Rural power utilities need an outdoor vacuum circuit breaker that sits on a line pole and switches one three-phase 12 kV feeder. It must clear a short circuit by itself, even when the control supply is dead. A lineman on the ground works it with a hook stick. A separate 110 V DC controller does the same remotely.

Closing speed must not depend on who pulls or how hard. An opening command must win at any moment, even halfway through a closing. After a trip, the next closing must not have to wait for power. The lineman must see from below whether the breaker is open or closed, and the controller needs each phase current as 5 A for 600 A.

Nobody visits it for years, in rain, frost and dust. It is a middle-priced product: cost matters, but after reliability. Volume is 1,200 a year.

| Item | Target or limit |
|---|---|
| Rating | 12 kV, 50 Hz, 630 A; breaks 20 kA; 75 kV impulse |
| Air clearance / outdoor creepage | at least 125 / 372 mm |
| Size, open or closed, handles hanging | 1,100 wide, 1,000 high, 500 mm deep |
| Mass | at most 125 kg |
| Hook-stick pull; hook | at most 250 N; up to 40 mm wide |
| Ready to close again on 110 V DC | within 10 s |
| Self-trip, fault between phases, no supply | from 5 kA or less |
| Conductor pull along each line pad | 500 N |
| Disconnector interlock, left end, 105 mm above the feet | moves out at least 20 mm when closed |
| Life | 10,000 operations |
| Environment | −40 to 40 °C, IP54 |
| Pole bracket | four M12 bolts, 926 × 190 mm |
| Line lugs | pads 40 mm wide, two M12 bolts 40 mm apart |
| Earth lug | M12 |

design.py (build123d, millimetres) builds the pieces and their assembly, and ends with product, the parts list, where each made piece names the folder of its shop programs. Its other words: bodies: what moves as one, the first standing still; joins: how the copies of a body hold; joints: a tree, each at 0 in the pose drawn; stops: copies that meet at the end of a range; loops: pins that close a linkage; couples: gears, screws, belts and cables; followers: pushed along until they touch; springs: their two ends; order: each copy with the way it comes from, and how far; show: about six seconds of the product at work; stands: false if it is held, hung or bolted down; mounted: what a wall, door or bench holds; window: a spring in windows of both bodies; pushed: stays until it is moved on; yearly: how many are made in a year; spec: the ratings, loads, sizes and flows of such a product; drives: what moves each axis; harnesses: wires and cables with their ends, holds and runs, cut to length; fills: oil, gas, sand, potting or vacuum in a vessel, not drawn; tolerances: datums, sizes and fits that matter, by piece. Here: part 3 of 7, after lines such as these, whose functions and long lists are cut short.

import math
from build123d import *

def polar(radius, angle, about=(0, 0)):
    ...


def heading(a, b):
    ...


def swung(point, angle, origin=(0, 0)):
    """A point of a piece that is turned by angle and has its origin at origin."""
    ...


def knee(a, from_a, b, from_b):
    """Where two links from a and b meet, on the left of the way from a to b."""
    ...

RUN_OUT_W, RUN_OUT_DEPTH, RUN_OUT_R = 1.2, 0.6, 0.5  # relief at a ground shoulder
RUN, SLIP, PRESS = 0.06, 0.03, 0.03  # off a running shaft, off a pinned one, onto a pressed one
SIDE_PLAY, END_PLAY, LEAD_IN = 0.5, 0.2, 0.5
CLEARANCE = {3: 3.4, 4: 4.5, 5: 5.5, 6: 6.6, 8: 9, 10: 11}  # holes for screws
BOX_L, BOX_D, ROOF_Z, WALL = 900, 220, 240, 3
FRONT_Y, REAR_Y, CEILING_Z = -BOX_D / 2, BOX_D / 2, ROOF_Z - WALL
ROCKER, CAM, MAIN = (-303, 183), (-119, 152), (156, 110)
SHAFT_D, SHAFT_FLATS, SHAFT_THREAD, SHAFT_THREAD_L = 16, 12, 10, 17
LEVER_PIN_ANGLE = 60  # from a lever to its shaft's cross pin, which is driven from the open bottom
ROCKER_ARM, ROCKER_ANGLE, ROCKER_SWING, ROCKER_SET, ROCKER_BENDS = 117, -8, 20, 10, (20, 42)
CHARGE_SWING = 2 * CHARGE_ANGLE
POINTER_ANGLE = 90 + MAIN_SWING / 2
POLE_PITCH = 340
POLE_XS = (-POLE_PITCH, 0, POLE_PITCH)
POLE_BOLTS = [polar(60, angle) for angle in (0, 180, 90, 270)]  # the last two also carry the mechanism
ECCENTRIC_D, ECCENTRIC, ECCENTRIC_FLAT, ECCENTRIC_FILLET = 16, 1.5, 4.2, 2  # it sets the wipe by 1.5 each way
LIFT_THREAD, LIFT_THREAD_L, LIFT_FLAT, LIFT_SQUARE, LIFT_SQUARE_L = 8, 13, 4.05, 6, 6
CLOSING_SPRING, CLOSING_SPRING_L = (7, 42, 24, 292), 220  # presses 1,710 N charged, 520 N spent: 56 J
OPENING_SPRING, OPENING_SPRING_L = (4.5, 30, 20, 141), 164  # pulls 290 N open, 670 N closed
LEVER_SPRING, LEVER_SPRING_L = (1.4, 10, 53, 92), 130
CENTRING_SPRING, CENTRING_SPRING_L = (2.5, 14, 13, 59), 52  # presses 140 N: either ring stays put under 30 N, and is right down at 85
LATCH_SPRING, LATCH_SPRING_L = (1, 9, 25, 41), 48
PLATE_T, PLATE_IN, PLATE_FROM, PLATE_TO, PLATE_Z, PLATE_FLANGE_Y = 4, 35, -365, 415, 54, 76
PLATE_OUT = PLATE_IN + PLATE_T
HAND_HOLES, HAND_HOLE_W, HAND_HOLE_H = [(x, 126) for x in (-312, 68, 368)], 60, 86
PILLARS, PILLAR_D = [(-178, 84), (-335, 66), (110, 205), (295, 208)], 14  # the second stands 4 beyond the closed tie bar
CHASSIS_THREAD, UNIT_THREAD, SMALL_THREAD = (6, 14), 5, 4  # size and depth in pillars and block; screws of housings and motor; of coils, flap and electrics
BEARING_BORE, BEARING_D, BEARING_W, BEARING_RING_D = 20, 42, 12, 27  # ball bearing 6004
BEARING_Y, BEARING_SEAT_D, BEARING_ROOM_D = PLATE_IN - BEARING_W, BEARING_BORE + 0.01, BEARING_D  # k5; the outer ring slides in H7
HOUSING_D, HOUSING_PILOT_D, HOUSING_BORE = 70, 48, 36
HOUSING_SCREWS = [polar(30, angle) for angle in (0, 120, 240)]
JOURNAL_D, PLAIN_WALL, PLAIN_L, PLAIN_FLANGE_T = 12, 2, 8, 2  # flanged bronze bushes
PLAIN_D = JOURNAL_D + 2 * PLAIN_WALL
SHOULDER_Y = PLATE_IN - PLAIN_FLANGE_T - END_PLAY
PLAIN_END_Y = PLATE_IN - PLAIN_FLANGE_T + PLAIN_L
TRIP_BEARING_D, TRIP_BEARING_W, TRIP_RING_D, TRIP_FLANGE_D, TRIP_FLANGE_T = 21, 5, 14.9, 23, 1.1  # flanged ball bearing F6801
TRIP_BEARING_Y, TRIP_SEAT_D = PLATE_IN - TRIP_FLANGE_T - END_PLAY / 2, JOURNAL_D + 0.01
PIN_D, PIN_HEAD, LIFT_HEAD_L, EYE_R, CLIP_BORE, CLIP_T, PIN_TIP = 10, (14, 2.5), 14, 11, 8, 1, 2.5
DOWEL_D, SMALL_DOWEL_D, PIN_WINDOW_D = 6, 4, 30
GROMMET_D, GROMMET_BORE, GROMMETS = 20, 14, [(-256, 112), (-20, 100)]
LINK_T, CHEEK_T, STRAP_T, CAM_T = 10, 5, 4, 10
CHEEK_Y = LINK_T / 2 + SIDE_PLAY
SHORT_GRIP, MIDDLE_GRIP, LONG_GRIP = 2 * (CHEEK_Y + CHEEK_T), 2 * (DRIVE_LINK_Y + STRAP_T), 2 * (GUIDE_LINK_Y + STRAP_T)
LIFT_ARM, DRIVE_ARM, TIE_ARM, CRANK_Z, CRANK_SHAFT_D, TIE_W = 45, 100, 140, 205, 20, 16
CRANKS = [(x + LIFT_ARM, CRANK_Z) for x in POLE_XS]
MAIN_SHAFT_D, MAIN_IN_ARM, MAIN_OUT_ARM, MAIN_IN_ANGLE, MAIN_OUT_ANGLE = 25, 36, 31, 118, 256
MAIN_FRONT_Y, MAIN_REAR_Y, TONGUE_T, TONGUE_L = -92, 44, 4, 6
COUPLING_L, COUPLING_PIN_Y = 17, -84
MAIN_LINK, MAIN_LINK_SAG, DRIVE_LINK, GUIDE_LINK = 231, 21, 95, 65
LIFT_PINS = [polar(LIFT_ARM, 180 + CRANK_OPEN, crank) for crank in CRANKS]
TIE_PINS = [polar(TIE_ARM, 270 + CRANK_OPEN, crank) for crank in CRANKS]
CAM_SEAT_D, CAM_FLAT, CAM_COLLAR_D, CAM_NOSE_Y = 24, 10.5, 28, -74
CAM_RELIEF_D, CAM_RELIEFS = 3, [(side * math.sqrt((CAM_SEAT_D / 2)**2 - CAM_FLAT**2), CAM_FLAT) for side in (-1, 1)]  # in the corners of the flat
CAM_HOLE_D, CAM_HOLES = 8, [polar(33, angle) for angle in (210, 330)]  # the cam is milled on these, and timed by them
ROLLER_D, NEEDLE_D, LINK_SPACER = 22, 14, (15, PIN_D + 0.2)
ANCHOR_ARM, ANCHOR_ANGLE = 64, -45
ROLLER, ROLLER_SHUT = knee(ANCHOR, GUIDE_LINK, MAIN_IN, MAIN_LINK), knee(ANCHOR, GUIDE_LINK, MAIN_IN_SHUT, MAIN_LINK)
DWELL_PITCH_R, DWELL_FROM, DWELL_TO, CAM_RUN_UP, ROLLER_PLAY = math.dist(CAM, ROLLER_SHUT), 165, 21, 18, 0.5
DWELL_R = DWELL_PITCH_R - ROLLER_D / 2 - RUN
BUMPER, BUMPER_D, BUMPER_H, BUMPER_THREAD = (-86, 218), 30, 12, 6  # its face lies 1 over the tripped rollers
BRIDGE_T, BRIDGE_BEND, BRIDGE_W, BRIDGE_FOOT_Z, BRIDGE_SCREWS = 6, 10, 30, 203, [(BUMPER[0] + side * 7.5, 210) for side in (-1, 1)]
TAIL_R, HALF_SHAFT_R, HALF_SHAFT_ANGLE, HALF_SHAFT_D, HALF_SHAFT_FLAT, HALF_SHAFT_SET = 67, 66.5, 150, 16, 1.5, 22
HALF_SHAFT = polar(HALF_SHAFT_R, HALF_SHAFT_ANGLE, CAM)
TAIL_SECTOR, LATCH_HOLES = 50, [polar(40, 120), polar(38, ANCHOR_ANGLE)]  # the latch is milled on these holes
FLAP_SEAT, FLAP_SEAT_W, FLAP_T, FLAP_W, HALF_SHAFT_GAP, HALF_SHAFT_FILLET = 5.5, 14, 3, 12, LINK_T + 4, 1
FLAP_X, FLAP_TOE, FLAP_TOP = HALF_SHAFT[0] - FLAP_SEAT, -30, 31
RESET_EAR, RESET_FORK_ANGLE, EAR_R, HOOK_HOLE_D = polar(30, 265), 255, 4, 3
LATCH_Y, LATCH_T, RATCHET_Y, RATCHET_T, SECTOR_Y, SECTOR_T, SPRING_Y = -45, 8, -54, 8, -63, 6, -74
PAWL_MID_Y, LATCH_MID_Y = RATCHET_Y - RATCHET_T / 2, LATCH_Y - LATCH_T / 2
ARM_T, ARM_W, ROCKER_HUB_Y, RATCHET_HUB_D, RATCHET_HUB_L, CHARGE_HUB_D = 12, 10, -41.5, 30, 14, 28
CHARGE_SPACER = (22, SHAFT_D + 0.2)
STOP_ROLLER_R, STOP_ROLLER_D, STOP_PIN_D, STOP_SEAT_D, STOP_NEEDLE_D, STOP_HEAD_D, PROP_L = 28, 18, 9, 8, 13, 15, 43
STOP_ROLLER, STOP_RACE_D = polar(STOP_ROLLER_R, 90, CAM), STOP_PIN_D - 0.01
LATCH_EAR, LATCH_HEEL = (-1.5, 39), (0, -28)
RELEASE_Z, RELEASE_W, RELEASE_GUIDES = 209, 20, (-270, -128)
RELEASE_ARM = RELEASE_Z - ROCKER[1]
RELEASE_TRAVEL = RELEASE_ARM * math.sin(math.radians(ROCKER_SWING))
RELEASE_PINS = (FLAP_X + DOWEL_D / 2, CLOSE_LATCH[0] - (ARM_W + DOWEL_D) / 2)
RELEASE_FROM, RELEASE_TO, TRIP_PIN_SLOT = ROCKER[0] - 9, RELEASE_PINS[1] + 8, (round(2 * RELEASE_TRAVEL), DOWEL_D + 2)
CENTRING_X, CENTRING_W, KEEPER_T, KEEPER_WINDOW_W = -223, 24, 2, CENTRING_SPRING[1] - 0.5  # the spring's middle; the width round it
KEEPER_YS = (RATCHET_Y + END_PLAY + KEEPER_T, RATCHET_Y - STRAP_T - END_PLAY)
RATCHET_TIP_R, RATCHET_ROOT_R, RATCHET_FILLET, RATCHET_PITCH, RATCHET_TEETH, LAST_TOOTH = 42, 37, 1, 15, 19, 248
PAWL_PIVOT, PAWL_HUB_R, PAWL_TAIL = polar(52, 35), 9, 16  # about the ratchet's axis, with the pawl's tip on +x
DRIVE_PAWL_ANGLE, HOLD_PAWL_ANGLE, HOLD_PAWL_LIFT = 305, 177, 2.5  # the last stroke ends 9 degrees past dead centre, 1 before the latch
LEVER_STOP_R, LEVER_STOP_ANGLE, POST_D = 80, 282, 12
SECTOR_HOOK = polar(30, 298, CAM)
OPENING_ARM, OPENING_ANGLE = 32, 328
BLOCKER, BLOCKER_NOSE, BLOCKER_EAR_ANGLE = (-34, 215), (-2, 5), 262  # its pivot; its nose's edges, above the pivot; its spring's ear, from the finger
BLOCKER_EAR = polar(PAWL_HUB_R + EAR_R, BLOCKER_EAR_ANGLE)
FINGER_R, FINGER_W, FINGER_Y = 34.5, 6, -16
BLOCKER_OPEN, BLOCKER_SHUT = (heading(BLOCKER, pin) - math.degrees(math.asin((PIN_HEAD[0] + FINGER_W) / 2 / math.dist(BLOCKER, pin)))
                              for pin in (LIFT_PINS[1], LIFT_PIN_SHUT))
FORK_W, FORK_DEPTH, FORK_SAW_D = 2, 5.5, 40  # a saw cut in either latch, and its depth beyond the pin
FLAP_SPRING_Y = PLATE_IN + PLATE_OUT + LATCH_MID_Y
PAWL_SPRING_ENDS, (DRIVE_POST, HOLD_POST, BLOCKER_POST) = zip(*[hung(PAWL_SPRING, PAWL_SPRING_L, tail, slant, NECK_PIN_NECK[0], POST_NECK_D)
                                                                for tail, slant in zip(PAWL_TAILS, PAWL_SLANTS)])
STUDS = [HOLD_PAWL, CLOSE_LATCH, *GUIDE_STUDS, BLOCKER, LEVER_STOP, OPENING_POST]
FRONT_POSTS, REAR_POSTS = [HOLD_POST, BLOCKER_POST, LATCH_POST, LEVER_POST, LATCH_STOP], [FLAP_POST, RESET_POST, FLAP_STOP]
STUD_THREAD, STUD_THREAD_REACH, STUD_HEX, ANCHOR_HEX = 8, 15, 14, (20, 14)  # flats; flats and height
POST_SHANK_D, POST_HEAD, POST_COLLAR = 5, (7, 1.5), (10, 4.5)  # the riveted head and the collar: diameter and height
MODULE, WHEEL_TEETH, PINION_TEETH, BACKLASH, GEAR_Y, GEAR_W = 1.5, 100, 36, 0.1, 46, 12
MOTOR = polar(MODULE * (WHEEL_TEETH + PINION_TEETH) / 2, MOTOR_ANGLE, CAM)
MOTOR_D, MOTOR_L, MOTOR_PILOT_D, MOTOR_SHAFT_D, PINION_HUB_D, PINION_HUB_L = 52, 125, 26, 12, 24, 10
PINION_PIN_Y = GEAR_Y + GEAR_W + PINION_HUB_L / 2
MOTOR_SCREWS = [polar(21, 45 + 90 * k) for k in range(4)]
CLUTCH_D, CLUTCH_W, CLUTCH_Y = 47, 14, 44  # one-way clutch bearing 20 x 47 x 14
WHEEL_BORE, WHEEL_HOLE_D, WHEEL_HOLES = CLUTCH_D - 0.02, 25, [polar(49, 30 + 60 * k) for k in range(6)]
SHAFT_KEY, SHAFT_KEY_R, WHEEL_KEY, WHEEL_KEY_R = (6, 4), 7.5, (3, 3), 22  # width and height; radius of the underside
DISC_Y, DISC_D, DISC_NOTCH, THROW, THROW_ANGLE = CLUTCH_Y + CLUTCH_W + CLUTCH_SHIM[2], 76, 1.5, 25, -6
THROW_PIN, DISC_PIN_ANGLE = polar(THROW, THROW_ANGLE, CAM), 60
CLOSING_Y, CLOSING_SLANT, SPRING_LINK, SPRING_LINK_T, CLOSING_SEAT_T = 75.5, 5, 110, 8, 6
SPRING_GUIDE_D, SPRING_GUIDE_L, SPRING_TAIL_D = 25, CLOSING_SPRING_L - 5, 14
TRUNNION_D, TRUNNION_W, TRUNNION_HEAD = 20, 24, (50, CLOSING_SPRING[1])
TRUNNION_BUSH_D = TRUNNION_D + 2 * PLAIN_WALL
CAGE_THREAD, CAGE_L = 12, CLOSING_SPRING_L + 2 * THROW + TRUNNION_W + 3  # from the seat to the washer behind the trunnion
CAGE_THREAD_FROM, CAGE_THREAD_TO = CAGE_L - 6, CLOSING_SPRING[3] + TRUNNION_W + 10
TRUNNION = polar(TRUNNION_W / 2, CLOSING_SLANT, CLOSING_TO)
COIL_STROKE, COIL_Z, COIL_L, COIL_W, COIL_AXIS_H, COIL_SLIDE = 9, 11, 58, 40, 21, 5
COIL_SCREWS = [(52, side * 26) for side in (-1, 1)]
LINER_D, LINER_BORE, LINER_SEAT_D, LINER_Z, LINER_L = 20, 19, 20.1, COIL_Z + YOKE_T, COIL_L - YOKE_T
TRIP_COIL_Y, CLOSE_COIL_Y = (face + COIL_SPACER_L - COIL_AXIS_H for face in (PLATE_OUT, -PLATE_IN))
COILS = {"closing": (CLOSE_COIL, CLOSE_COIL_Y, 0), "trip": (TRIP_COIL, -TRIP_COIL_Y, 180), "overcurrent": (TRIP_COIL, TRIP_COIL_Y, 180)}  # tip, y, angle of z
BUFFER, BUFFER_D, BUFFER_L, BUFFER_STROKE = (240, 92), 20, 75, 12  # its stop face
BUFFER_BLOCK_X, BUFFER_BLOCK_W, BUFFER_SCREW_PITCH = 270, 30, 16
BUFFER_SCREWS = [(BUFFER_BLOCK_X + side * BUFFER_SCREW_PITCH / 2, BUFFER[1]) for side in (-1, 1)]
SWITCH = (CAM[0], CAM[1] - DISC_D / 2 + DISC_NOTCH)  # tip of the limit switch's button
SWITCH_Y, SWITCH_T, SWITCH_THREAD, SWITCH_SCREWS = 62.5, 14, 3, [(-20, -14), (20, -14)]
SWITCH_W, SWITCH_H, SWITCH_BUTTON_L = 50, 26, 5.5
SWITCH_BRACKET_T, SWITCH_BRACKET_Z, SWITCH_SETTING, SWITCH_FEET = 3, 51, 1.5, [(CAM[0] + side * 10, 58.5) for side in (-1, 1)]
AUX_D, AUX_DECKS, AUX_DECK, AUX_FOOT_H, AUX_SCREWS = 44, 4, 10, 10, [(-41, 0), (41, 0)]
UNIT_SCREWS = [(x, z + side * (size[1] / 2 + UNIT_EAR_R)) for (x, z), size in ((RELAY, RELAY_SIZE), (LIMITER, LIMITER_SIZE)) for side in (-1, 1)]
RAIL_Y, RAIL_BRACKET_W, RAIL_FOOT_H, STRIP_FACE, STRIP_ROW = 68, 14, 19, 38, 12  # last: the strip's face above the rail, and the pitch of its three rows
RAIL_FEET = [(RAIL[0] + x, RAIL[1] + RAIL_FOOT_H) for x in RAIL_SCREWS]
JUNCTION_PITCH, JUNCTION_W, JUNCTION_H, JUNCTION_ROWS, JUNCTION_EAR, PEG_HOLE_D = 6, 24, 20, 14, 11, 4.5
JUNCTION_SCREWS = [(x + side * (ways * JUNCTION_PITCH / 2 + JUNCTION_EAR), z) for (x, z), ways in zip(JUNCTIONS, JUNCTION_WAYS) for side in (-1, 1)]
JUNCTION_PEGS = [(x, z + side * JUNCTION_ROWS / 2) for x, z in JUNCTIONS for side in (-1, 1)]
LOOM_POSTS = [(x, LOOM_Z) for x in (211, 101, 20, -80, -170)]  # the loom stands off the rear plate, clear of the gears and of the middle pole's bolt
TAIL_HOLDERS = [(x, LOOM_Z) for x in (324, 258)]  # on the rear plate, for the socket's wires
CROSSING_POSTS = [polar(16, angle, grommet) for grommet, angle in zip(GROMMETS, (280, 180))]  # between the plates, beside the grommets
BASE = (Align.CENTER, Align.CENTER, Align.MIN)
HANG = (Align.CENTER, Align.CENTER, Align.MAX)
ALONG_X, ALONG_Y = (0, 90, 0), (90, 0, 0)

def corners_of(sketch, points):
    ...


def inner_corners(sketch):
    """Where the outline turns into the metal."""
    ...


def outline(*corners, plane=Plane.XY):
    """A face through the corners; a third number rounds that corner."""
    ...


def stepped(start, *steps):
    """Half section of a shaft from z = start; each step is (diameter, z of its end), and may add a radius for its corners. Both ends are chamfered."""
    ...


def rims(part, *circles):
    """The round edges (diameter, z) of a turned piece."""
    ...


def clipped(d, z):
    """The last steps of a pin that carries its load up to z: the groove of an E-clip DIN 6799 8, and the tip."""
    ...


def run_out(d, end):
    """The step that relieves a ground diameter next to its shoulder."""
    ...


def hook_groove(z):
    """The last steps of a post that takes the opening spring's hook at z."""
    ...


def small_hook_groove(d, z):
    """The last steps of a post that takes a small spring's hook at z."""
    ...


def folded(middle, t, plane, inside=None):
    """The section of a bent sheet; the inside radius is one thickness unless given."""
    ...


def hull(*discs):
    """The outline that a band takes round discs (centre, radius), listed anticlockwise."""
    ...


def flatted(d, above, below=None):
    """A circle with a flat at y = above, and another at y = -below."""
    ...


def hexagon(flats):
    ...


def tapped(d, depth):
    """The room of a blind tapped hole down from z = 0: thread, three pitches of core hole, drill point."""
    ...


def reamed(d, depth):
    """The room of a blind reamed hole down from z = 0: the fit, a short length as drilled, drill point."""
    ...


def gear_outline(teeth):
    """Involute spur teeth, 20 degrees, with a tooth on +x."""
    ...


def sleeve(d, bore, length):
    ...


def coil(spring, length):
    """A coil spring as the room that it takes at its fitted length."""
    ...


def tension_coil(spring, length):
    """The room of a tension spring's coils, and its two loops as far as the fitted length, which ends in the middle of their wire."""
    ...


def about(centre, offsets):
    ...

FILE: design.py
def coil_window():
    """A solenoid is passed through the plate here, slid up to its latch, and screwed on by its ears."""
    with BuildSketch() as window:
        with Locations((COIL_SLIDE - 1, 0)):
            RectangleRounded(COIL_Z + COIL_L + 2, COIL_W + 1, 2, align=(Align.MIN, Align.CENTER))
            RectangleRounded(COIL_Z + COIL_L + COIL_STROKE + 2, LINER_D + 1, 2, align=(Align.MIN, Align.CENTER))
        with Locations(*COIL_SCREWS):
            Circle(SMALL_THREAD / 2)
    return window.sketch


def side_plate(side, coils, own_holes, hand_holes=HAND_HOLES):
    """A plate of the chassis, on the front (side -1) or rear (1); its flange hangs from the pole bolts."""
    holes = [(HOUSING_PILOT_D, [CAM, MAIN]), (CLEARANCE[UNIT_THREAD], about(CAM, HOUSING_SCREWS) + about(MAIN, HOUSING_SCREWS)),
             (PLAIN_D, CRANKS), (TRIP_BEARING_D, [HALF_SHAFT]), (PIN_WINDOW_D, LIFT_PINS), (CLEARANCE[CHASSIS_THREAD[0]], PILLARS + BUFFER_SCREWS),
             (CLEARANCE[BUMPER_THREAD], BRIDGE_SCREWS), (GROMMET_D, GROMMETS), *own_holes]
    web_y, flange_z = side * (PLATE_IN + PLATE_T / 2), CEILING_Z - PLATE_T / 2
    with BuildPart() as plate:
        section = folded([(web_y, PLATE_Z), (web_y, flange_z), (side * PLATE_FLANGE_Y, flange_z)], PLATE_T, Plane.YZ.offset(PLATE_FROM))
        extrude(section, PLATE_TO - PLATE_FROM)
        with BuildSketch(Plane.XZ):
            for d, places in holes:
                with Locations(*places):
                    Circle(d / 2)
            with Locations(*hand_holes):
                RectangleRounded(HAND_HOLE_W, HAND_HOLE_H, 15)
            with Locations(*[Pos(tip) * Rot(0, 0, angle) for tip, _, angle in map(COILS.get, coils)]):
                add(coil_window())
        extrude(amount=PLATE_OUT, both=True, mode=Mode.SUBTRACT)
        with Locations(*[(x, side * POLE_BOLTS[2][1]) for x in POLE_XS]):
            Hole(CLEARANCE[10] / 2)
    return plate.part


def make_front_plate():
    with BuildPart() as plate:
        add(side_plate(-1, ["closing", "trip"], [(PLAIN_D, [ROCKER, TRUNNION]), (MOTOR_D + 1, [MOTOR]), (STUD_THREAD + 0.2, STUDS),
                                                 (POST_SHANK_D, FRONT_POSTS), (SMALL_THREAD, CROSSING_POSTS)]))
        with BuildSketch(Plane.XZ):  # the trip pin reaches through here
            with Locations((RELEASE_PINS[0], RELEASE_Z)):
                SlotCenterToCenter(*TRIP_PIN_SLOT)
        extrude(amount=PLATE_OUT, mode=Mode.SUBTRACT)
    return plate.part


def make_rear_plate():
    units = SWITCH_FEET + about(MAIN, AUX_SCREWS) + UNIT_SCREWS + RAIL_FEET + JUNCTION_SCREWS + LOOM_POSTS + TAIL_HOLDERS + CROSSING_POSTS
    with BuildPart() as plate:
        add(side_plate(1, ["overcurrent"], [(TRUNNION_BUSH_D, [TRUNNION]), (MOTOR_PILOT_D, [MOTOR]), (CLEARANCE[UNIT_THREAD], about(MOTOR, MOTOR_SCREWS)),
                                            (SMALL_THREAD, units), (POST_SHANK_D, REAR_POSTS), (PEG_HOLE_D, JUNCTION_PEGS)], HAND_HOLES[::2]))
    return plate.part


def make_pillar():
    with BuildPart() as pillar:
        revolve(stepped(-PLATE_IN, (PILLAR_D, PLATE_IN)), Axis.Z)
        with Locations(Pos(0, 0, PLATE_IN), Pos(0, 0, -PLATE_IN) * Rot(180, 0, 0)):
            add(tapped(*CHASSIS_THREAD), mode=Mode.SUBTRACT)
    return pillar.part


def make_bearing_housing():
    """Sliding seat of a 6004 bearing, with end play and a lead-in; a pilot locates it in the plate."""
    with BuildPart() as housing:
        revolve(stepped(-PLATE_T, (HOUSING_PILOT_D - 0.1, 0), (HOUSING_D, BEARING_W)), Axis.Z)
        with Locations((0, 0, BEARING_W)):
            CounterBoreHole(HOUSING_BORE / 2, BEARING_ROOM_D / 2, BEARING_W + END_PLAY)
        chamfer(rims(housing, (BEARING_ROOM_D, BEARING_W)), 2 * LEAD_IN)
        with Locations(*HOUSING_SCREWS):
            Hole(UNIT_THREAD / 2)
    return housing.part

def make_buffer_block():
    with BuildPart() as block:
        Box(BUFFER_BLOCK_W, BUFFER_BLOCK_W, 2 * PLATE_IN)
        with Locations(Rot(*ALONG_X)):
            Hole(BUFFER_D / 2)  # M20 x 1.5
        with Locations(Pos(0, 0, PLATE_IN), Pos(0, 0, -PLATE_IN) * Rot(180, 0, 0)), GridLocations(BUFFER_SCREW_PITCH, 0, 2, 1):
            add(tapped(*CHASSIS_THREAD), mode=Mode.SUBTRACT)
    return block.part


def make_stop_bridge():
    """Spans the plates over the cams. Its bumper catches rollers, links and trip latch, which fly on when the poles have stopped."""
    leg, back_z = PLATE_IN - BRIDGE_T / 2, BUMPER[1] + BUMPER_H + BRIDGE_T / 2
    with BuildPart() as bridge:
        extrude(folded([(-leg, BRIDGE_FOOT_Z), (-leg, back_z), (leg, back_z), (leg, BRIDGE_FOOT_Z)], BRIDGE_T, Plane.YZ, BRIDGE_BEND), BRIDGE_W / 2, both=True)
        Cylinder(BUMPER_THREAD / 2, ROOF_Z, align=BASE, mode=Mode.SUBTRACT)
        with BuildSketch(Plane.XZ):
            with Locations(*[(x - BUMPER[0], z) for x, z in BRIDGE_SCREWS]):
                Circle(BUMPER_THREAD / 2)
        extrude(amount=PLATE_IN, both=True, mode=Mode.SUBTRACT)
    return bridge.part


def make_switch_bracket():
    """Reaches round the gear wheel, and holds the limit switch under the crank disc; the slots set the switch's travel."""
    foot, leaf, step = PLATE_OUT + SWITCH_BRACKET_T / 2, SWITCH_Y - SWITCH_BRACKET_T / 2, PLATE_Z + 18
    with BuildPart() as bracket:
        extrude(folded([(foot, SWITCH_BRACKET_Z), (foot, step), (leaf, step), (leaf, SWITCH[1] - 8)], SWITCH_BRACKET_T, Plane.YZ), SWITCH_W / 2, both=True)
        with BuildSketch(Plane.XZ):
            with Locations(*[(x - CAM[0], z) for x, z in SWITCH_FEET]):
                SlotCenterToCenter(SWITCH_SETTING, CLEARANCE[SMALL_THREAD], rotation=90)
            with Locations(*about((0, SWITCH[1]), SWITCH_SCREWS)):
                Circle(SWITCH_THREAD / 2)
        extrude(amount=-SWITCH_Y, mode=Mode.SUBTRACT)
    return bracket.part


def make_rail_bracket():
    """Two hold the rail face down, so that the terminals are wired through the bottom of the box. z = 0 is the rail's back."""
    leg_y, middle = PLATE_OUT + PLATE_T / 2, PLATE_T / 2
    with BuildPart() as bracket:
        extrude(folded([(leg_y, RAIL_FOOT_H + RAIL_BRACKET_W / 2), (leg_y, middle), (RAIL_Y + RAIL_BRACKET_W, middle)], PLATE_T, Plane.YZ), RAIL_BRACKET_W / 2, both=True)
        with Locations((0, RAIL_Y)):
            Hole(SMALL_THREAD / 2)
        with Locations(Pos(0, leg_y, RAIL_FOOT_H) * Rot(*ALONG_Y)):
            Hole(CLEARANCE[SMALL_THREAD] / 2)
    return bracket.part


def stud(seat_y, grip):
    """A pivot on the front plate, from hexagon bar: a nut holds it, a clip holds what it carries."""
    seat = -seat_y - PLATE_OUT - END_PLAY
    with BuildPart() as pivot:
        revolve(stepped(-STUD_THREAD_REACH, (STUD_THREAD, 0), *clipped(PIN_D - RUN, seat + END_PLAY + grip)), Axis.Z)
        extrude(hexagon(STUD_HEX), seat)
    return pivot.part


def make_pawl_stud():
    return stud(RATCHET_Y, RATCHET_T)


def make_latch_stud():
    return stud(LATCH_Y, LATCH_T)


def make_guide_stud():
    """Carries the release bar between its two keepers."""
    return stud(KEEPER_YS[0], KEEPER_YS[0] - KEEPER_YS[1] + KEEPER_T)


def make_interlock_stud():
    return stud(RATCHET_Y, STRAP_T)


def make_anchor_post():
    """One takes the opening spring's hook, one stops the charging sector."""
    with BuildPart() as post:
        revolve(stepped(-STUD_THREAD_REACH, (STUD_THREAD, 0), *hook_groove(-SPRING_Y - PLATE_OUT)), Axis.Z)
        extrude(hexagon(ANCHOR_HEX[0]), ANCHOR_HEX[1])
    return post.part


def riveted_post(*steps):
    with BuildPart() as post:
        revolve(stepped(-PLATE_T - POST_HEAD[1], (POST_HEAD[0], -PLATE_T), (POST_SHANK_D, 0), POST_COLLAR, *steps), Axis.Z)
    return post.part


def make_spring_post():
    return riveted_post(*small_hook_groove(DOWEL_D, -LATCH_MID_Y - PLATE_OUT))


def make_long_spring_post():
    return riveted_post(*small_hook_groove(DOWEL_D, -SPRING_Y - PLATE_OUT))


def make_stop_post():
    """The close latch and the trip flap each rest on one, clear of their solenoids' rods."""
    return riveted_post((DOWEL_D, LATCH_T - LATCH_Y - PLATE_OUT))


# ---------------------------------------------------------------- linkage to the poles
def headed_pin(grip, play=RUN):
    with BuildPart() as pin:
        revolve(stepped(-PIN_HEAD[1], (PIN_HEAD[0], 0), run_out(PIN_D, RUN_OUT_W), *clipped(PIN_D - play, grip)), Axis.Z)
    return pin.part


def make_lift_pin():
    """Joins a pole to its crank. A spanner on its square turns the eccentric, by the flat, until the wipe is right; its nut then clamps
    the eccentric between the cheeks. The middle pin's long head works the closing interlock."""
    square = SHORT_GRIP + LIFT_THREAD_L
    with BuildPart() as pin:
        revolve(stepped(-LIFT_HEAD_L, (PIN_HEAD[0], 0), (PIN_D - RUN, SHORT_GRIP - 1), (LIFT_THREAD, square + LIFT_SQUARE_L)), Axis.Z)
        chamfer(rims(pin, (PIN_D - RUN, SHORT_GRIP - 1)), LEAD_IN)
        with Locations((LIFT_FLAT, 0, CHEEK_T - 1)):
            Box(PIN_D, PIN_D, SHORT_GRIP, align=(Align.MIN, Align.CENTER, Align.MIN), mode=Mode.SUBTRACT)
        with Locations((0, 0, square)), PolarLocations((LIFT_SQUARE + PIN_D) / 2, 4):
            Box(PIN_D, PIN_D, LIFT_SQUARE_L, align=BASE, mode=Mode.SUBTRACT)
    return pin.part


def wipe_eccentric_blank():
    with BuildPart() as blank:
        revolve(stepped(-CHEEK_Y, (ECCENTRIC_D - RUN, CHEEK_Y)), Axis.Z)
    return blank.part


def make_wipe_eccentric():
    """z is the axis of its rim, which slides in the spring cup's slot."""
    with BuildPart() as eccentric:
        add(wipe_eccentric_blank())
        with BuildSketch() as bore:
            add(Pos(-ECCENTRIC, 0) * flatted(PIN_D, ECCENTRIC_FLAT).rotate(Axis.Z, -90))
            fillet([corner for corner in bore.vertices() if corner.X > 0], ECCENTRIC_FILLET)
        extrude(amount=CHEEK_Y, both=True, mode=Mode.SUBTRACT)
    return eccentric.part


def make_short_pin():
    return headed_pin(SHORT_GRIP)


def make_middle_pin():
    return headed_pin(MIDDLE_GRIP)


def make_long_pin():
    return headed_pin(LONG_GRIP, play=SLIP)


def strap(length):
    with BuildPart() as link:
        extrude(hull(((0, 0), EYE_R), ((length, 0), EYE_R)), STRAP_T)
        with Locations((0, 0), (length, 0)):
            Hole(PIN_D / 2)
    return link.part


def make_drive_link():
    return strap(DRIVE_LINK)


def make_guide_link():
    return strap(GUIDE_LINK)


def make_main_link():
    """From the cam rollers to the main shaft, bowed to pass under the middle pole's cup."""
    with BuildPart() as link:
        with BuildSketch():
            SlotArc(Edge.make_three_point_arc((0, 0), (MAIN_LINK / 2, -MAIN_LINK_SAG), (MAIN_LINK, 0)), 2 * EYE_R)
        extrude(amount=LINK_T)
        with Locations((0, 0), (MAIN_LINK, 0)):
            Hole(PIN_D / 2)
    return link.part


def make_crank_shaft():
    journal, seat = JOURNAL_D - RUN, CRANK_SHAFT_D - 0.1
    with BuildPart() as shaft:
        revolve(stepped(-PLAIN_END_Y, (journal, -SHOULDER_Y), (seat, -CHEEK_Y), (CRANK_SHAFT_D + 2, CHEEK_Y),
                        (seat, SHOULDER_Y), (journal, PLAIN_END_Y)), Axis.Z)
    return shaft.part


def make_crank_cheek():
    hub = ((0, 0), 17)
    with BuildPart() as cheek:
        with BuildSketch():
            add(hull(hub, ((-LIFT_ARM, 0), EYE_R), ((0, -LIFT_ARM), 12)))
            add(hull(hub, ((0, -TIE_ARM), EYE_R)))
        extrude(amount=CHEEK_T)
        Hole(CRANK_SHAFT_D / 2)
        with Locations((-LIFT_ARM, 0), (0, -DRIVE_ARM), (0, -TIE_ARM)):
            Hole(PIN_D / 2)
    return cheek.part


def make_tie_bar():
    """Ties the three cranks; its horn lands on the buffer."""
    face, top, edge = BUFFER[0] - TIE_PINS[1][0], round(BUFFER[1] - TIE_PINS[1][1]) + BUFFER_D / 2, TIE_W / 2
    with BuildPart() as bar:
        with BuildSketch():
            add(outline((-POLE_PITCH, -edge), (POLE_PITCH, -edge), (POLE_PITCH, edge), (face, edge, 5), (face, top, 2),
                        (face - 14, top, 4), (face - 32, edge, 10), (-POLE_PITCH, edge)))
            with GridLocations(POLE_PITCH, 0, 3, 1):
                Circle(EYE_R)
        extrude(amount=LINK_T)
        with GridLocations(POLE_PITCH, 0, 3, 1):
            Hole(PIN_D / 2)
    return bar.part


def make_main_shaft():
    """+z is the front, where the pointer's shaft plugs in; a slot in the rear end turns the auxiliary switch."""
    free, seat, body, shoulder = BEARING_BORE - SLIP, BEARING_SEAT_D, MAIN_SHAFT_D - 0.1, BEARING_Y
    with BuildPart() as shaft:
        revolve(stepped(-MAIN_REAR_Y, (free, -PLATE_IN), (seat, -shoulder - RUN_OUT_W), run_out(BEARING_BORE, -shoulder), (body, -CHEEK_Y),
                        (MAIN_SHAFT_D + 3, CHEEK_Y), (body, shoulder), run_out(BEARING_BORE, shoulder + RUN_OUT_W), (seat, PLATE_IN), (free, -MAIN_FRONT_Y)), Axis.Z)
        with Locations((0, 0, -MAIN_FRONT_Y)):
            add(reamed(PIN_D, COUPLING_L + 2), mode=Mode.SUBTRACT)
        with Locations((0, 0, -MAIN_REAR_Y)):
            Box(BEARING_BORE, TONGUE_T, TONGUE_L, align=BASE, mode=Mode.SUBTRACT)
        with Locations(Pos(0, 0, -COUPLING_PIN_Y) * Rot(0, 0, POINTER_ANGLE) * Rot(*ALONG_X)):
            Hole(SMALL_DOWEL_D / 2)
        with Locations(Pos(0, 0, ARM_T / 2 - LATCH_Y) * Rot(0, 0, OPENING_ANGLE) * Rot(*ALONG_Y)):
            Hole(DOWEL_D / 2)
    return shaft.part


def make_main_lever():
    eyes = polar(MAIN_IN_ARM, MAIN_IN_ANGLE), polar(MAIN_OUT_ARM, MAIN_OUT_ANGLE)
    with BuildPart() as lever:
        extrude(hull(((0, 0), 21), *[(eye, EYE_R) for eye in eyes]), CHEEK_T)
        Hole(MAIN_SHAFT_D / 2)
        with Locations(*eyes):
            Hole(PIN_D / 2)
    return lever.part


def pinned_arm(bore, length, eye, cross_pin):
    """An arm along +x, held on its shaft by a cross pin."""
    with BuildPart() as arm:
        extrude(hull(((0, 0), bore / 2 + 6), ((length, 0), eye / 2 + 4)), ARM_T)
        Hole(bore / 2)
        with Locations((length, 0)):
            Hole(eye / 2)
        with Locations(Pos(0, 0, ARM_T / 2) * Rot(0, 0, cross_pin[1]) * Rot(*ALONG_Y)):
            Hole(cross_pin[0] / 2)
    return arm.part


def make_opening_arm():
    return pinned_arm(BEARING_BORE, OPENING_ARM, POST_D, (DOWEL_D, 0))


def make_opening_pin():
    with BuildPart() as pin:
        revolve(stepped(0, (POST_D + PRESS, ARM_T), (POST_D + 2, ARM_T + 1), *hook_groove(LATCH_Y - SPRING_Y)), Axis.Z)
    return pin.part


def make_opening_spring():
    return tension_coil(OPENING_SPRING, OPENING_SPRING_L)


# ---------------------------------------------------------------- cams and latches
def make_camshaft():
    """+z is the front. The trip latch swings on the middle collar, between two cams on flats."""
    free, seat, cam_end = BEARING_BORE - SLIP, BEARING_SEAT_D, CHEEK_Y + CAM_T - END_PLAY
    with BuildPart() as shaft:
        revolve(stepped(-DISC_Y - ARM_T, (free, -PLATE_IN), (seat, -cam_end - RUN_OUT_W), run_out(BEARING_BORE, -cam_end), (CAM_SEAT_D - SLIP, -CHEEK_Y),
                        (CAM_COLLAR_D - RUN, CHEEK_Y), (CAM_SEAT_D - SLIP, cam_end), run_out(BEARING_BORE, cam_end + RUN_OUT_W), (seat, PLATE_IN),
                        (free, -SECTOR_Y - END_PLAY), (SHAFT_D - RUN, -CAM_NOSE_Y)), Axis.Z)
        chamfer(rims(shaft, (free, -SECTOR_Y - END_PLAY), *[(CAM_SEAT_D - SLIP, side * cam_end) for side in (-1, 1)]), LEAD_IN)
        with Locations(*[(0, CAM_FLAT - SLIP + 2, side * (CHEEK_Y + CAM_T / 2)) for side in (-1, 1)]):
            Box(CAM_SEAT_D, 4, CAM_T, mode=Mode.SUBTRACT)
        with BuildSketch(Plane.YZ.offset(SHAFT_KEY_R)):  # keyway DIN 6885
            with Locations((0, -CLUTCH_Y - CLUTCH_W / 2)):
                SlotOverall(CLUTCH_W, SHAFT_KEY[0], rotation=90)
        extrude(amount=SHAFT_KEY[1], mode=Mode.SUBTRACT)
        with Locations(Pos(0, 0, -RATCHET_Y - RATCHET_HUB_L / 2) * Rot(*ALONG_X),
                       Pos(0, 0, -DISC_Y - ARM_T / 2) * Rot(0, 0, THROW_ANGLE + DISC_PIN_ANGLE) * Rot(*ALONG_X)):
            Hole(DOWEL_D / 2)
    return shaft.part


def cam_track(stock=0):
    """A pocket for the open roller, a run-up, one eccentric arc that closes, and a dwell that holds while the spring is charged again."""
    start_r, end_r, rest = math.dist(CAM, ROLLER) - ROLLER_PLAY, DWELL_PITCH_R + stock, heading(CAM, ROLLER)
    offset = (end_r**2 - start_r**2) / (2 * (end_r - start_r * math.cos(math.radians(DWELL_FROM - rest - CAM_RUN_UP))))
    centre, base_r, dwell_r, pocket_r = polar(offset, DWELL_FROM), start_r - DWELL_PITCH_R + DWELL_R, DWELL_R + stock, ROLLER_D / 2 + 1
    flank_r, pocket = dwell_r - offset, polar(base_r + pocket_r, rest)
    start = knee(centre, flank_r, (0, 0), base_r)
    tip, lip = polar(dwell_r, DWELL_TO), polar(pocket_r, 0, pocket)
    with BuildSketch() as lobe:
        with BuildLine():
            ThreePointArc(start, polar(flank_r, 90, centre), polar(dwell_r, DWELL_FROM))
            ThreePointArc(polar(dwell_r, DWELL_FROM), polar(dwell_r, 270), tip)
            Line(tip, lip)
            ThreePointArc(lip, polar(pocket_r, 270, pocket), polar(base_r, rest))
            RadiusArc(polar(base_r, rest), start, -base_r)
        make_face()
        fillet(corners_of(lobe, [start]), pocket_r)
        fillet(corners_of(lobe, [tip, lip]), 2)
    return lobe.sketch


def make_cam():
    with BuildPart() as cam:
        with BuildSketch():
            add(cam_track())
            add(flatted(CAM_SEAT_D, CAM_FLAT), mode=Mode.SUBTRACT)
        extrude(amount=CAM_T)
        with Locations(*CAM_RELIEFS):
            Hole(CAM_RELIEF_D / 2)
        with Locations(*CAM_HOLES):
            Hole(CAM_HOLE_D / 2)
    return cam.part


def make_cam_spacer():
    return sleeve(BEARING_RING_D, BEARING_BORE + 0.2, BEARING_Y - CHEEK_Y - CAM_T)


def make_cam_roller():
    return sleeve(ROLLER_D, NEEDLE_D - PRESS, CAM_T)  # seat of a drawn-cup needle bearing HK1010


def make_link_spacer():
    return sleeve(*LINK_SPACER, CAM_T)


def fork(pin, angle, thickness):
    """The saw cut in the middle of a latch, open toward angle, in which its spring's loop lies round a pin."""
    with BuildPart() as cut:
        with Locations((*polar(FORK_SAW_D / 2 - FORK_DEPTH, angle, pin), thickness / 2)):
            Cylinder(FORK_SAW_D / 2, FORK_W)
    return cut.part


def make_trip_latch():
    """Carries the guide links' anchor. Its tail rests on the half shaft; let go, it swings and the rollers run off the cams.
    The tail's rim holds the half shaft aside until the latch is back."""
    face, hub = -HALF_SHAFT_D / 2, ((0, 0), 21)
    tail = [(0, face), polar(2 * TAIL_R, -TAIL_SECTOR, (0, face)), (2 * TAIL_R, face)]
    with BuildPart() as latch:
        with BuildSketch() as blank:
            add(outline(*[swung(corner, HALF_SHAFT_ANGLE) for corner in tail]))
            Circle(TAIL_R, mode=Mode.INTERSECT)
            fillet(blank.vertices().sort_by(Axis.Y)[-1], 4)
            add(hull(hub, (swung((TAIL_R - 14, face - 6), HALF_SHAFT_ANGLE), 5)))
            add(hull(hub, (polar(ANCHOR_ARM, ANCHOR_ANGLE), EYE_R)))
            add(hull(((0, 0), 2 * EAR_R), (RESET_EAR, EAR_R)))
            fillet(inner_corners(blank), 2)
        extrude(amount=LINK_T)
        Hole(CAM_COLLAR_D / 2)
        with Locations(*LATCH_HOLES):
            Hole(CAM_HOLE_D / 2)
        with Locations(polar(ANCHOR_ARM, ANCHOR_ANGLE)):
            Hole(PIN_D / 2)
        with Locations(RESET_EAR):
            Hole(HOOK_HOLE_D / 2)
        add(fork(RESET_EAR, RESET_FORK_ANGLE, LINK_T), mode=Mode.SUBTRACT)
    return latch.part


def make_half_shaft():
    """Cut half away where the latch's tail passes. Two flats take the trip flap. It turns in ball bearings, so that a weak coil still trips it."""
    shoulder = TRIP_BEARING_Y
    with BuildPart() as shaft:
        revolve(stepped(-PLATE_OUT - 1, (TRIP_SEAT_D, -shoulder - RUN_OUT_W), run_out(JOURNAL_D, -shoulder), (HALF_SHAFT_D, shoulder),
                        run_out(JOURNAL_D, shoulder + RUN_OUT_W), (TRIP_SEAT_D, PLATE_OUT + 1)), Axis.Z)
        with BuildSketch(Plane.XZ.rotated((0, 0, HALF_SHAFT_ANGLE - HALF_SHAFT_SET))):
            with Locations((HALF_SHAFT_FLAT - HALF_SHAFT_D / 2, 0)):
                RectangleRounded(HALF_SHAFT_D, HALF_SHAFT_GAP, HALF_SHAFT_FILLET)
        extrude(amount=HALF_SHAFT_D, both=True, mode=Mode.SUBTRACT)
        with BuildSketch(Plane.XZ):
            with Locations((-FLAP_SEAT - HALF_SHAFT_D / 2, 0)), GridLocations(0, 2 * TRIP_COIL_Y, 1, 2):
                RectangleRounded(HALF_SHAFT_D, FLAP_SEAT_W, HALF_SHAFT_FILLET)
        extrude(amount=HALF_SHAFT_D, both=True, mode=Mode.SUBTRACT)
        with Locations(*[Pos(0, 0, side * TRIP_COIL_Y) * Rot(*ALONG_X) for side in (-1, 1)]):
            Hole(SMALL_THREAD / 2)
    return shaft.part


def make_trip_flap():
    """Stands astride the cams: a solenoid pushes either leg, the release bar's pin the bridge."""
    outer, inner, hole_r = TRIP_COIL_Y + FLAP_W / 2, TRIP_COIL_Y - FLAP_W / 2, CLEARANCE[SMALL_THREAD] / 2
    half = [(inner, FLAP_TOP - FLAP_W, 2), (inner, FLAP_TOE, 2), (outer, FLAP_TOE, 2), (outer, FLAP_TOP, 2)]
    with BuildPart() as flap:
        extrude(outline(*half, *[(-x, *rest) for x, *rest in half[::-1]]), FLAP_T)
        with GridLocations(2 * TRIP_COIL_Y, 0, 2, 1):
            Hole(hole_r)
        with Locations((-FLAP_SPRING_Y, FLAP_TOP - FLAP_T - hole_r)):  # for the spring's loop
            Hole(hole_r)
    return flap.part


def make_close_latch():
    """A prop for the ratchet's roller, its end curved about the pivot. The release bar pushes the upper arm, the coil the lower."""
    with BuildPart() as latch:
        with BuildSketch() as blank:
            add(outline((0, -6), (0, 8), (-PROP_L - 1, 5), (-PROP_L - 1, -3)))
            Circle(PROP_L, mode=Mode.INTERSECT)
            Circle(EYE_R)
            add(hull((LATCH_HEEL, ARM_W / 2), ((0, LATCH_EAR[1]), ARM_W / 2)))
            fillet(inner_corners(blank), 3)
        extrude(amount=LATCH_T)
        Hole(PIN_D / 2)
        with Locations(LATCH_EAR, LATCH_HEEL):  # the heel's hole is for the milling fixture
            Hole(HOOK_HOLE_D / 2)
        add(fork(LATCH_EAR, 90, LATCH_T), mode=Mode.SUBTRACT)
    return latch.part


def make_rocker_arm():
    return pinned_arm(SHAFT_D, RELEASE_ARM, DOWEL_D, (SMALL_DOWEL_D, ROCKER_ANGLE + LEVER_PIN_ANGLE))


def make_release_bar():
    """The rocker slides it right to close, left to trip; its slots end the rocker's swing."""
    with BuildPart() as bar:
        with BuildSketch():
            with Locations((RELEASE_FROM, 0)):
                RectangleRounded(RELEASE_TO - RELEASE_FROM, RELEASE_W, 2, align=(Align.MIN, Align.CENTER))
            with Locations((CENTRING_X, 0)):
                SlotCenterToCenter(CENTRING_SPRING_L, CENTRING_W)
                Rectangle(CENTRING_SPRING_L, CENTRING_SPRING[1] + SIDE_PLAY, mode=Mode.SUBTRACT)
            with Locations(*[(x, 0) for x in RELEASE_GUIDES]):
                SlotOverall(2 * RELEASE_TRAVEL + PIN_D, PIN_D + 0.2, mode=Mode.SUBTRACT)
            with Locations((ROCKER[0], -1)):
                SlotCenterToCenter(3, DOWEL_D + 0.2, rotation=90, mode=Mode.SUBTRACT)
        extrude(amount=STRAP_T)
        with Locations(*[(x, 0) for x in RELEASE_PINS]):
            Hole(DOWEL_D / 2)
    return bar.part


def make_spring_keeper():
    """One stands still on each side of the release bar. The centring spring lies in the windows of all three, and is squeezed either way."""
    left, right = RELEASE_GUIDES
    with BuildPart() as keeper:
        with BuildSketch():
            add(hull(((left, 0), CENTRING_W / 2), ((right, 0), PAWL_HUB_R)))
            with Locations((CENTRING_X, 0)):
                Rectangle(CENTRING_SPRING_L, KEEPER_WINDOW_W, mode=Mode.SUBTRACT)
            with Locations((RELEASE_PINS[0], 0)):
                SlotCenterToCenter(*TRIP_PIN_SLOT, mode=Mode.SUBTRACT)
        extrude(amount=KEEPER_T)
        with Locations((left, 0), (right, 0)):
            Hole((PIN_D + 0.3) / 2)
    return keeper.part


def make_centring_spring():
    return coil(CENTRING_SPRING, CENTRING_SPRING_L)


def make_closing_interlock():
    """Its finger lies on +x and is bent back through the plate. While the poles are closed its nose stands before the release bar,
    so that a pull on the closing ring can't let the spring off against no load."""
    reach, (under, over), middle = BLOCKER[0] - RELEASE_TO - SIDE_PLAY, BLOCKER_NOSE, STRAP_T / 2
    nose = [(0, under), (0, over), (-reach, over, 1), (-reach, under, 1)]
    with BuildPart() as lever:
        with BuildSketch() as blank:
            add(outline(*nose), rotation=-BLOCKER_SHUT)
            Circle(PAWL_HUB_R)
            add(hull(((0, 0), EAR_R), (BLOCKER_EAR, EAR_R)))
            Rectangle(FINGER_R / 2, FINGER_W, align=(Align.MIN, Align.CENTER))
            fillet(inner_corners(blank), 2)
        extrude(amount=STRAP_T)
        extrude(folded([(0, middle), (FINGER_R, middle), (FINGER_R, RATCHET_Y - FINGER_Y)], STRAP_T, Plane.XZ), FINGER_W / 2, both=True)
        Hole(PIN_D / 2)
        with Locations(BLOCKER_EAR):
            Hole(HOOK_HOLE_D / 2)
    return lever.part


# ---------------------------------------------------------------- charging
def ratchet_outline():
    """Five teeth are left out: once the spring is charged, the lever's pawl finds nothing to push."""
    faces = [LAST_TOOTH - k * RATCHET_PITCH for k in range(RATCHET_TEETH)][::-1]
    teeth = [corner for angle in faces for corner in (polar(RATCHET_TIP_R, angle), polar(RATCHET_ROOT_R, angle))]
    run_up = polar(RATCHET_ROOT_R, faces[0] - RATCHET_PITCH)
    with BuildSketch() as sketch:
        with BuildLine():
            Polyline(run_up, *teeth)
            ThreePointArc(teeth[-1], polar(RATCHET_ROOT_R, LAST_TOOTH + RATCHET_PITCH), run_up)
        make_face()
    return sketch.sketch


def ratchet_blank(bore=BEARING_BORE):
    with BuildPart() as blank:
        Cylinder(RATCHET_TIP_R + 0.2, RATCHET_T, align=BASE)
        Cylinder(RATCHET_HUB_D / 2, RATCHET_HUB_L, align=HANG)
        fillet(rims(blank, (RATCHET_HUB_D, 0)), RATCHET_FILLET)
        Hole(bore / 2)
    return blank.part


def make_ratchet_wheel():
    with BuildPart() as wheel:
        add(ratchet_blank())
        with BuildSketch() as teeth:
            add(ratchet_outline())
            fillet(corners_of(teeth, [polar(RATCHET_ROOT_R, LAST_TOOTH - k * RATCHET_PITCH) for k in range(RATCHET_TEETH)]), RATCHET_FILLET)
        extrude(amount=RATCHET_HUB_L, both=True, mode=Mode.INTERSECT)
        with Locations((0, STOP_ROLLER_R)):
            Hole(STOP_SEAT_D / 2)
        with Locations(Pos(0, 0, -RATCHET_HUB_L / 2) * Rot(*ALONG_X)):
            Hole(DOWEL_D / 2)
    return wheel.part


def make_stop_roller():
    """It rolls on needles, so that the closing coil frees the latch even if the motor's gears stay wound up against it."""
    return sleeve(STOP_ROLLER_D, STOP_NEEDLE_D - PRESS, LATCH_T)  # seat of a drawn-cup needle bearing HK0908


def make_stop_roller_pin():
    neck = -LATCH_T - 2 * END_PLAY
    with BuildPart() as pin:
        revolve(stepped(neck - 2, (STOP_HEAD_D, neck), run_out(STOP_PIN_D, neck + RUN_OUT_W), (STOP_RACE_D, 0),
                        run_out(STOP_SEAT_D, RUN_OUT_W), (STOP_SEAT_D + PRESS, RATCHET_T)), Axis.Z)
        chamfer(rims(pin, (STOP_RACE_D, 0)), LEAD_IN)
    return pin.part


def make_pawl():
    """Its pivot lies outside the tooth's line of thrust, so load draws it in."""
    corners = [(RATCHET_ROOT_R - 0.3, 0, 1.1), (RATCHET_TIP_R + 4, 0, 2), (PAWL_PIVOT[0] + 8, PAWL_PIVOT[1]),
               (PAWL_PIVOT[0] - 4, PAWL_PIVOT[1]), (RATCHET_TIP_R + 0.5, 12, 10)]
    with BuildPart() as pawl:
        with BuildSketch() as blank:
            add(outline(*[(u - PAWL_PIVOT[0], v - PAWL_PIVOT[1], *radius) for u, v, *radius in corners]))
            Circle(PAWL_HUB_R)
            add(hull(((0, 0), EAR_R), ((PAWL_TAIL, 0), EAR_R)))
            fillet(inner_corners(blank), 2)
        extrude(amount=RATCHET_T)
        Hole(PIN_D / 2)
        with Locations((PAWL_TAIL, 0)):
            Hole(HOOK_HOLE_D / 2)
    return pawl.part

def make_charging_sector():
    """Carries the drive pawl; a post in its curved slot ends the lever's swing both ways."""
    slot = Edge.make_three_point_arc(*[polar(LEVER_STOP_R, LEVER_STOP_ANGLE + angle) for angle in (0.1, CHARGE_SWING / 2, CHARGE_SWING - 0.1)])
    with BuildPart() as sector:
        with BuildSketch():
            SlotArc(slot, 2 * POST_D)
            add(hull(((0, 0), 21), *[(polar(LEVER_STOP_R, LEVER_STOP_ANGLE + angle), EYE_R) for angle in (CHARGE_SWING / 4, CHARGE_SWING - 1)]))
            SlotArc(slot, POST_D + 0.3, mode=Mode.SUBTRACT)
        extrude(amount=SECTOR_T)
        Hole((CHARGE_HUB_D - 3) / 2)
        with Locations(swung(PAWL_PIVOT, DRIVE_PAWL_ANGLE)):
            Hole(PIN_D / 2)
        with Locations(*[Vector(spot) - Vector(CAM) for spot in (DRIVE_POST, SECTOR_HOOK)]):
            Hole(DOWEL_D / 2)
    return sector.part


def make_charging_hub():
    """Swings on the camshaft's nose; the charging shaft is pinned into its front end."""
    with BuildPart() as hub:
        revolve(stepped(0, (CHARGE_HUB_D - 3.1, SECTOR_T), (CHARGE_HUB_D, SECTOR_Y - MAIN_FRONT_Y)), Axis.Z)
        Hole(SHAFT_D / 2)
        with Locations(Pos(0, 0, SECTOR_Y - COUPLING_PIN_Y) * Rot(*ALONG_X)):
            Hole(DOWEL_D / 2)
    return hub.part


def make_charging_spacer():
    """Between the hub and the bush in the wall: a pull on the lever can't draw the hub off the camshaft's nose."""
    return sleeve(*CHARGE_SPACER, MAIN_FRONT_Y - FRONT_Y - WALL - END_PLAY)


def make_pawl_pin():
    """Pressed into the sector up to its collar."""
    collar = RATCHET_Y - RATCHET_T - SECTOR_Y
    with BuildPart() as pin:
        revolve(stepped(-SECTOR_T, (PIN_D + PRESS, -RUN_OUT_W), run_out(PIN_D, 0), (PIN_HEAD[0], collar - END_PLAY),
                        run_out(PIN_D, collar - END_PLAY + RUN_OUT_W), *clipped(PIN_D - RUN, collar + RATCHET_T)), Axis.Z)
    return pin.part


def sector_pin(neck_z):
    """Takes a spring's loop; knurled where it is pressed into the sector."""
    with BuildPart() as pin:
        revolve(stepped(-SECTOR_T, *small_hook_groove(DOWEL_D + PRESS, neck_z)), Axis.Z)
    return pin.part


def make_hook_pin():
    return sector_pin(SECTOR_Y - SECTOR_T - SPRING_Y)


def make_long_hook_pin():
    return sector_pin(LATCH_MID_Y - SECTOR_Y)


def make_gear_wheel():
    """Sits on a one-way clutch: the motor drives the camshaft, and the camshaft runs ahead freely when it closes or is charged by hand."""
    with BuildPart() as wheel:
        extrude(gear_outline(WHEEL_TEETH), GEAR_W, dir=(0, 0, 1))
        Hole(WHEEL_BORE / 2)
        with Locations((WHEEL_KEY_R + WHEEL_KEY[1] / 2, 0)):
            Box(WHEEL_KEY[1], WHEEL_KEY[0], GEAR_W, align=BASE, mode=Mode.SUBTRACT)
        with Locations(*WHEEL_HOLES):
            Hole(WHEEL_HOLE_D / 2)
    return wheel.part


def make_pinion():
    with BuildPart() as pinion:
        extrude(gear_outline(PINION_TEETH), GEAR_W, dir=(0, 0, 1))
        Cylinder(PINION_HUB_D / 2, GEAR_W + PINION_HUB_L, align=BASE)
        Hole(MOTOR_SHAFT_D / 2)
        with Locations(Pos(0, 0, PINION_PIN_Y - GEAR_Y) * Rot(*ALONG_Y)):
            Hole(SMALL_DOWEL_D / 2)
    return pinion.part


def make_clutch_spacer():
    """Its flange keeps the gear wheel's key in."""
    length, hub = CLUTCH_Y - PLATE_IN, BEARING_RING_D - 2
    with BuildPart() as spacer:
        Cylinder(hub / 2, length, align=BASE)
        with Locations((0, 0, length - END_PLAY)):
            Cylinder(WHEEL_KEY_R + WHEEL_KEY[1] - 0.5, 2, align=HANG)
        Hole((BEARING_BORE + 0.2) / 2)
    return spacer.part


def make_crank_disc():
    """Crank of the closing spring. The notch in its rim lets the limit switch drop once the spring is over dead centre."""
    notch_r = 8
    with BuildPart() as disc:
        Cylinder(DISC_D / 2, ARM_T, align=BASE)
        Hole(BEARING_BORE / 2)
        with Locations(polar(THROW, THROW_ANGLE)):
            Hole(POST_D / 2)
        with Locations((0, DISC_NOTCH - DISC_D / 2 - notch_r)):
            Hole(notch_r)
        with Locations(Pos(0, 0, ARM_T / 2) * Rot(0, 0, THROW_ANGLE + DISC_PIN_ANGLE) * Rot(*ALONG_X)):
            Hole(DOWEL_D / 2)
    return disc.part


def make_crank_pin():
    with BuildPart() as pin:
        revolve(stepped(1 - ARM_T, (POST_D + PRESS, 0), *clipped(POST_D - RUN, SIDE_PLAY + SPRING_LINK_T)), Axis.Z)
    return pin.part


def make_spring_link():
    with BuildPart() as link:
        with BuildSketch():
            Circle(EYE_R + 1)
            Rectangle(SPRING_LINK, 2 * (EYE_R + 1), align=(Align.MIN, Align.CENTER))
        extrude(amount=SPRING_LINK_T / 2, both=True)
        Hole(POST_D / 2)
    return link.part


def make_spring_seat():
    return sleeve(CLOSING_SPRING[1], SPRING_TAIL_D, CLOSING_SEAT_T)


def make_spring_guide():
    """Keeps the closing spring straight; its tail slides through the trunnion. The thread reaches past the free spring:
    a nut draws the pack up for fitting, and is then locked just clear of the stroke, where it keeps the spring caged."""
    tail = SPRING_TAIL_D - 0.1
    with BuildPart() as guide:
        revolve(stepped(1 - CLOSING_SEAT_T, (tail, 0), (SPRING_GUIDE_D, SPRING_GUIDE_L), (tail, CAGE_THREAD_FROM), (CAGE_THREAD, CAGE_THREAD_TO)), Axis.Z)
    return guide.part


def make_trunnion():
    """The closing spring's fixed seat, which rocks in both plates. +z is the front."""
    head_d, head_l = TRUNNION_HEAD
    with BuildPart() as trunnion:
        revolve(stepped(-CLOSING_Y - head_l / 2, (head_d, head_l / 2 - CLOSING_Y), (TRUNNION_W - 1, -PLAIN_END_Y - END_PLAY),
                        (TRUNNION_D - RUN, SHOULDER_Y - 1), *clipped(JOURNAL_D - RUN, PLAIN_END_Y)), Axis.Z)
        with Locations((0, 0, -CLOSING_Y)):
            with GridLocations(2 * TRUNNION_W, 0, 2, 1):
                Box(TRUNNION_W, head_d, head_l, mode=Mode.SUBTRACT)
            with Locations(Rot(*ALONG_X)):
                Hole(SPRING_TAIL_D / 2)
    return trunnion.part


def make_closing_spring():
    return coil(CLOSING_SPRING, CLOSING_SPRING_L)


def make_lever_spring():
    return tension_coil(LEVER_SPRING, LEVER_SPRING_L)


def make_latch_spring():
    return tension_coil(LATCH_SPRING, LATCH_SPRING_L)
